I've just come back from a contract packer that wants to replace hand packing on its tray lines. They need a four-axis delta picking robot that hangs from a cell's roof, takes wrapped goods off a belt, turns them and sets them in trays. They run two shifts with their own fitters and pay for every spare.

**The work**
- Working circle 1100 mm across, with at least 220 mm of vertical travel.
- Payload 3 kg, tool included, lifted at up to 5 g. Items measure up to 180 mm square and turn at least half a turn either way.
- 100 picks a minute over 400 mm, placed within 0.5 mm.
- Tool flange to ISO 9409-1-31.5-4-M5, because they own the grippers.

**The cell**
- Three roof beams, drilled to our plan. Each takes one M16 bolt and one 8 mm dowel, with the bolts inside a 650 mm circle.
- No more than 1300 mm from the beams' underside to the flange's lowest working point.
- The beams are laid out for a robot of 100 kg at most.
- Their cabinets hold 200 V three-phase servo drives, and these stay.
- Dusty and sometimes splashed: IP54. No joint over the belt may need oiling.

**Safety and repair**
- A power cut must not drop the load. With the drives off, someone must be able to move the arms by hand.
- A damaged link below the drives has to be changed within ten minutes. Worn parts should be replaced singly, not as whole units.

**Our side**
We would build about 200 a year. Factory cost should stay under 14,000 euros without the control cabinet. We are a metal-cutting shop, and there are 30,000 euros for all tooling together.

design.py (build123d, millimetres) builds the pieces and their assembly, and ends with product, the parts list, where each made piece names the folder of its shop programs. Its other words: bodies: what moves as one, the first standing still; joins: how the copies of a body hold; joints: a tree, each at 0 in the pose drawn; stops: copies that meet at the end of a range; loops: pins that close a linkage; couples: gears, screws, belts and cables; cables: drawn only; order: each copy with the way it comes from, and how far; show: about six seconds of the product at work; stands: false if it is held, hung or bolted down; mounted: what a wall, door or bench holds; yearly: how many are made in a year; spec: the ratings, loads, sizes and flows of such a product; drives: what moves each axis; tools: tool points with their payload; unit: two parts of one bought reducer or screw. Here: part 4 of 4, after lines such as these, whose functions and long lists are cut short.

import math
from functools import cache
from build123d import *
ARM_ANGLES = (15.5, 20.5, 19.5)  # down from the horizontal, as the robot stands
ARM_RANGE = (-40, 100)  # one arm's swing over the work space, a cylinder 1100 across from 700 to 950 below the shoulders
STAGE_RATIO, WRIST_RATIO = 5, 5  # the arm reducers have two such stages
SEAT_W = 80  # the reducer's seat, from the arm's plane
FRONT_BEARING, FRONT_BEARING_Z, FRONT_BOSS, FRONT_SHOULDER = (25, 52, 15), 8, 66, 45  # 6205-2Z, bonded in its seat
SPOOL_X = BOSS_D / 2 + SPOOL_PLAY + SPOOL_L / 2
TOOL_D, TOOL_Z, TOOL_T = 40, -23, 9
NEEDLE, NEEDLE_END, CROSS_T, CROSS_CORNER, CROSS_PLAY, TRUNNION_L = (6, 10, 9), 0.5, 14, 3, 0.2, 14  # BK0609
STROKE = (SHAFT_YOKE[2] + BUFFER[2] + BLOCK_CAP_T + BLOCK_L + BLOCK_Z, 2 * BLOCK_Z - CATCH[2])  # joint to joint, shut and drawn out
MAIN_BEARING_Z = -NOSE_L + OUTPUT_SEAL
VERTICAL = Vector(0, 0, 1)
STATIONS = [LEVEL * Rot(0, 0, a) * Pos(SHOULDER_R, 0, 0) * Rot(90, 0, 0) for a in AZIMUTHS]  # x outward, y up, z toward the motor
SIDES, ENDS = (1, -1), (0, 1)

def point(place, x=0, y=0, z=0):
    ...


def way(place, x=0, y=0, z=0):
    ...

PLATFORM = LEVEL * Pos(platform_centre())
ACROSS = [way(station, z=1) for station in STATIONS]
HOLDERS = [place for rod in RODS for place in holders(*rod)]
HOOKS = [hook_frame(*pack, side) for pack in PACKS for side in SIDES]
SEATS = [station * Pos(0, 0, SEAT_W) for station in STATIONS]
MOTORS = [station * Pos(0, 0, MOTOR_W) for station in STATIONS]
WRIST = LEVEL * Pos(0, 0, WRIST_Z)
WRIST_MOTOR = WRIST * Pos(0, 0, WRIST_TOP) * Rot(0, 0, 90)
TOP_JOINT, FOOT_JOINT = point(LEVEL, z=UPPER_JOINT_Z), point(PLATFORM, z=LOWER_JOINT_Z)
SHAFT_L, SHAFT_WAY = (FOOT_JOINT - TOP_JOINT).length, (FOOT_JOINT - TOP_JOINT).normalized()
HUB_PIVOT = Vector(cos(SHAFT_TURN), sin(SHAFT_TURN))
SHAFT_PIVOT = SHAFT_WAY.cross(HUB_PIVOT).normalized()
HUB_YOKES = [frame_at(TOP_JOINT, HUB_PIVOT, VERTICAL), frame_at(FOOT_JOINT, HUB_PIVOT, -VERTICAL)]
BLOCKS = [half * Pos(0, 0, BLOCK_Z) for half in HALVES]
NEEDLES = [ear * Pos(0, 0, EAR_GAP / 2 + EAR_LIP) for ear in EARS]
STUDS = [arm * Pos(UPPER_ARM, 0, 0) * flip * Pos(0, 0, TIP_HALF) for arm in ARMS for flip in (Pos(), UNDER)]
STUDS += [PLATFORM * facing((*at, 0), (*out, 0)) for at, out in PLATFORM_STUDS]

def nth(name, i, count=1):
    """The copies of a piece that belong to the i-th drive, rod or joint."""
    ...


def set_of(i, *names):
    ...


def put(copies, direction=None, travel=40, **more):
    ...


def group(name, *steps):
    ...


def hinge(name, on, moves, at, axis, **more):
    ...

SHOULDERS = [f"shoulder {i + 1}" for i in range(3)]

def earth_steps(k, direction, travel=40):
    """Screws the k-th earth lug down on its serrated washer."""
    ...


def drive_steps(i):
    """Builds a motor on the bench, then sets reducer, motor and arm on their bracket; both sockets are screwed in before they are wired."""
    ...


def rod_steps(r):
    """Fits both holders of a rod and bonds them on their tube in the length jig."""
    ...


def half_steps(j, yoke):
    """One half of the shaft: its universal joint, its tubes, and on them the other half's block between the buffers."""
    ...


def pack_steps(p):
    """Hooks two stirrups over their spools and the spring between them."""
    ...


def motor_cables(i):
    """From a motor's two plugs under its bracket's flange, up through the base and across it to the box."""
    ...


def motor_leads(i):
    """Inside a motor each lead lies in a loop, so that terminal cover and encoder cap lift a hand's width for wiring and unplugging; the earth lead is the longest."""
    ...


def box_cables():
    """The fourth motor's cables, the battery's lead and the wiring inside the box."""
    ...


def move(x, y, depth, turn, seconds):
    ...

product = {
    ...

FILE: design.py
    # The shoulders' ranges hold for one arm at a time. In every mode the controller also keeps the platform inside the work space, where the
    # shaft is 696 to 1094 long between its joints and the rods lean less than 43 degrees; on the centre line that is -10 to 30 degrees.
    # It lowers the acceleration toward the rim, so that no rod carries more than 250 N at work; a stop on the brakes alone puts up to 520 N in one.
    # With the brakes lifted by hand, the shaft's buffers take the linkage.
    "joints": [
        *[hinge(SHOULDERS[i], "frame", f"arm {i + 1}", point(STATIONS[i], z=SEAT_W + MAIN_BEARING_Z), -ACROSS[i], range=[end - ARM_ANGLES[i] for end in ARM_RANGE]) for i in range(3)],
        *[hinge(f"stage {i + 1}", "frame", f"stage {i + 1}", SEATS[i].position, -ACROSS[i]) for i in range(3)],
        *[hinge(f"rotor {i + 1}", "frame", f"rotor {i + 1}", point(MOTORS[i], z=FRONT_BEARING_Z), -ACROSS[i]) for i in range(3)],
        *[{"name": f"elbow {r + 1}", "type": "ball", "on": f"arm {r // 2 + 1}", "moves": f"rod {r + 1}", "at": HOLDERS[2 * r].position, "axis": way(HOLDERS[2 * r], z=1)} for r in range(6)],
        {"name": "platform ball", "type": "ball", "on": "rod 1", "moves": "platform", "at": HOLDERS[1].position, "axis": way(HOLDERS[1], z=1)},
        *[hinge(f"stirrup {p + 1}", f"rod {p // 2 * 2 + 1}", f"spring pack {p + 1}", HOOKS[2 * p].position, way(HOOKS[2 * p], x=1)) for p in range(6)],
        hinge("tool", "frame", "drive yoke", WRIST.position, VERTICAL, range=[-360, 360]),
        hinge("wrist rotor", "frame", "wrist rotor", WRIST_MOTOR.position, VERTICAL),
        hinge("upper cross", "drive yoke", "upper cross", TOP_JOINT, HUB_PIVOT), hinge("upper shaft", "upper cross", "upper shaft", TOP_JOINT, SHAFT_PIVOT),
        {"name": "telescope", "type": "slide", "on": "upper shaft", "moves": "lower shaft", "at": BLOCKS[0].position, "axis": SHAFT_WAY,
         "range": [end - SHAFT_L for end in STROKE]},
        hinge("lower cross", "lower shaft", "lower cross", FOOT_JOINT, SHAFT_PIVOT), hinge("spindle", "platform", "spindle", PLATFORM.position, VERTICAL)],
    "stops": [{"joint": "telescope", "at": end - SHAFT_L, "between": pair} for end, pair in zip(STROKE, (["Block cap-2", "Slide buffer-1"], ["Slide block-2", "Catch buffer-1"]))],
    "loops": [
        *[{"type": "ball", "between": ["platform", f"rod {r + 1}"], "at": HOLDERS[2 * r + 1].position, "axis": way(HOLDERS[2 * r + 1], z=1)} for r in range(1, 6)],
        *[{"between": [f"spring pack {p + 1}", f"rod {p // 2 * 2 + 2}"], "at": point(HOOKS[2 * p + 1], side * SPOOL_X), "axis": way(HOOKS[2 * p + 1], x=1)}
          for p in range(6) for side in SIDES],
        *[{"between": ["lower cross", "spindle"], "at": point(needle, z=NEEDLE[2] / 2), "axis": HUB_PIVOT} for needle in NEEDLES[4:6]]],
    "couples": [
        *[{"follows": f"stage {i + 1}", "drive": SHOULDERS[i], "ratio": STAGE_RATIO, "between": set_of(i, "Reducer stage", "Reducer output"), "unit": True} for i in range(3)],
        *[{"follows": f"rotor {i + 1}", "drive": f"stage {i + 1}", "ratio": STAGE_RATIO, "between": set_of(i, "Reducer input", "Reducer stage"), "unit": True} for i in range(3)],
        {"follows": "wrist rotor", "drive": "tool", "ratio": WRIST_RATIO, "between": ["Wrist reducer input-1", "Wrist reducer output-1"], "unit": True}],
    "drives": [
        *[{"joint": SHOULDERS[i], "by": set_of(i, "Stator stack", "Magnet rotor"), "rated": 110, "peak": 300, "speed": 1080, "brake": True} for i in range(3)],
        {"joint": "tool", "by": ["Wrist motor case-1", "Wrist motor rotor-1"], "rated": 5, "peak": 15, "speed": 2700, "brake": False}],
    "tools": [{"on": "Spindle-1", "at": point(PLATFORM, z=TOOL_Z), "payload_kg": 3}],
    # Supplies, from the control cabinet through the two outlets; each is fused there:
    #   200 V three-phase from four servo drives: arm motors 9 A rated, 25 A peak, fourth motor 2.8 A and 8.5 A; 30 A power outlet;
    #   a screened 12.5 mm cable of 4 x 2.5 + 2 x 0.5 mm2 to each arm motor, through an M20 gland, and a screened 8 mm one of 4 x 0.75 mm2 to the fourth
    #   24 V, 2.5 A: three brakes of 20 W, from the drives' brake relays or the release buttons; signal outlet, brake board, the thin pair of each arm motor's cable
    #   5 V, 0.6 A and a serial pair for each of the four encoders; signal outlet, one shielded cable each
    #   3.6 V, 0.2 mA from the battery box keeps the encoders' turn counts; brake board, two cores in each encoder cable
    #   Earth: the power outlet's leading contact goes to the box, and straps on to the lid and the base plate. Each motor's earth core has a contact of its own; from an
    #   arm motor's socket a 2.5 mm2 lead goes to a screw of its own in the frame, and stays on when the cover is lifted. Every lug lies on a serrated washer on bare metal.
    #   The cabinet's stop circuit, with the cell's door switches, has the drives brake, then cuts them and their brake relays. A 26 V suppressor across each coil
    #   closes its brake in 28 ms. The buttons' 24 V stays on, to free an arm by hand.
    "cables": [run for i in range(3) for run in motor_cables(i) + motor_leads(i)] + box_cables(),
    "order": [
        put(["Base plate-1"]),
        *[step for i in range(3) for step in (
            group(f"bracket {i + 1}", put(nth("Drive bracket", i)), put(nth("Bracket dowel", i, 2), VERTICAL)), put([f"@bracket {i + 1}"], -VERTICAL))],
        put(nth("Bracket screw", 0, 6) + nth("Mount pad", 0, 3), VERTICAL, 50), put(nth("Pad screw", 0, 6), VERTICAL, 70),
        *[step for i in range(3) for step in drive_steps(i)],
        put(["Wrist mount-1"], -VERTICAL), put(nth("Mount screw", 0, 4), -VERTICAL, 50),
        put(["Wrist reducer housing-1", "Wrist reducer output-1", "Wrist reducer input-1"], VERTICAL, 90), put(nth("Wrist reducer screw", 0, 4), -VERTICAL),
        put(["Wrist motor case-1", "Wrist motor rotor-1"], VERTICAL), put(nth("Wrist motor screw", 0, 4), VERTICAL, 150),
        put(["Battery post-1", "Cable clamp-1"] + nth("Cable grommet", 0, 3), VERTICAL), put(nth("Post screw", 0, 2), -VERTICAL, 50), put(["Clamp screw-1"], VERTICAL),
        *earth_steps(6, VERTICAL),
        put(["Battery box-1"], (-1, 0, 0)), put(nth("Battery box screw", 0, 2), (-1, 0, 0), 80),
        group("box", put(["Connector box-1"]), put(nth("Signal gland", 0, 4), (0, 1, 0)), put(nth("Power gland", 0, 3) + ["Wrist gland-1"], (0, 1, 0)), put(["Signal gland-5"], -VERTICAL),
              put(nth("Brake button", 0, 3) + nth("Box standoff", 0, 4), -VERTICAL), put(["Power outlet-1", "Signal outlet-1"], (0, -1, 0)), put(nth("Outlet screw", 0, 4), (0, -1, 0)),
              *earth_steps(3, VERTICAL, 60), *earth_steps(4, VERTICAL, 60), *earth_steps(5, -VERTICAL), put(["Brake board-1"], VERTICAL, 50), put(nth("Board screw", 0, 4), VERTICAL, 50)),
        put(["@box"], VERTICAL, 150), put(nth("Box screw", 0, 4), -VERTICAL, 50),
        put(["Box gasket-1"], VERTICAL), put(nth("Lid spacer", 0, 6), VERTICAL),
        group("lid", put(["Box lid-1"]), put(["Lid stud-1"], VERTICAL), *[put([copy], -VERTICAL) for copy in ("Earth lock washer-8", "Earth lug-8", "Earth nut-1")]),
        put(["@lid"], VERTICAL), put(nth("Lid screw", 0, 6), VERTICAL),
        *[group(f"block {j + 1}", put(nth("Slide block", j)), *[put(nth("Slide bush", 2 * j + k, 2), way(BLOCKS[j], z=1), 50) for k in ENDS],
                put(nth("Block cap", j), way(BLOCKS[j], z=1)), put(nth("Block screw", j, 2), way(BLOCKS[j], z=1))) for j in ENDS],
        *half_steps(0, "Upper yoke-1"), *half_steps(1, "Lower yoke-1"),
        group("shaft", put(["@half 1"]), put(["@half 2"], SHAFT_WAY, 400)),
        put(["@shaft"], -VERTICAL), put(["Yoke pin-1"], way(HUB_YOKES[0], y=1), 30),
        group("platform", put(["Platform-1"]), put(set_of(0, "Spindle bearing outer ring", "Spindle bearing inner ring"), -VERTICAL), put(["Bearing retainer-1"], -VERTICAL),
              put(nth("Retainer screw", 0, 3), -VERTICAL), put(["Spindle-1"], -VERTICAL, 60), put(["Spindle spacer-1"], VERTICAL), put(["Spindle nut-1"], VERTICAL),
              *[put(nth("Ball stud", k), way(STUDS[k], z=1), 12) for k in range(6, 12)]),
        put(["@platform"], -VERTICAL), put(["Yoke pin-2"], way(HUB_YOKES[1], y=1), 30),
        *[step for r in range(6) for step in rod_steps(r) + [put([f"@rod {r + 1}"], path=[way(HOLDERS[2 * r], y=-1) * 11, way(STATIONS[r // 2], x=1) * 60])]],
        *[step for p in range(6) for step in pack_steps(p)]],
    "show": [
        move(-420, 120, 760, 0, 0.6), move(-420, 120, 865, 0, 0.35), move(-420, 120, 740, 0, 0.35), move(480, -150, 740, 200, 0.8),
        move(480, -150, 865, 200, 0.35), move(480, -150, 740, 200, 0.35), move(-150, -480, 740, -200, 0.8), move(-150, -480, 865, -200, 0.35),
        move(-150, -480, 740, -200, 0.35), move(120, 450, 740, 90, 0.8), move(120, 450, 865, 90, 0.35), {"move": {joint: 0 for joint in SHOULDERS + ["tool"]}, "seconds": 0.6}],
    "stands": False,  # it hangs inside a guarded cell, which is not part of it
    "mounted": nth("Mount pad", 0, 3),
    "spec": {"grams": 85000, "volts": 200, "ip": 54, "mates": [["Spindle-1", "PCD 31.5"]],
             "loads": [{"on": "Spindle-1", "newtons": 180, "way": [0, 0, -1], "at": point(PLATFORM, z=TOOL_Z)}]},  # the payload, lifted at 5 g
}
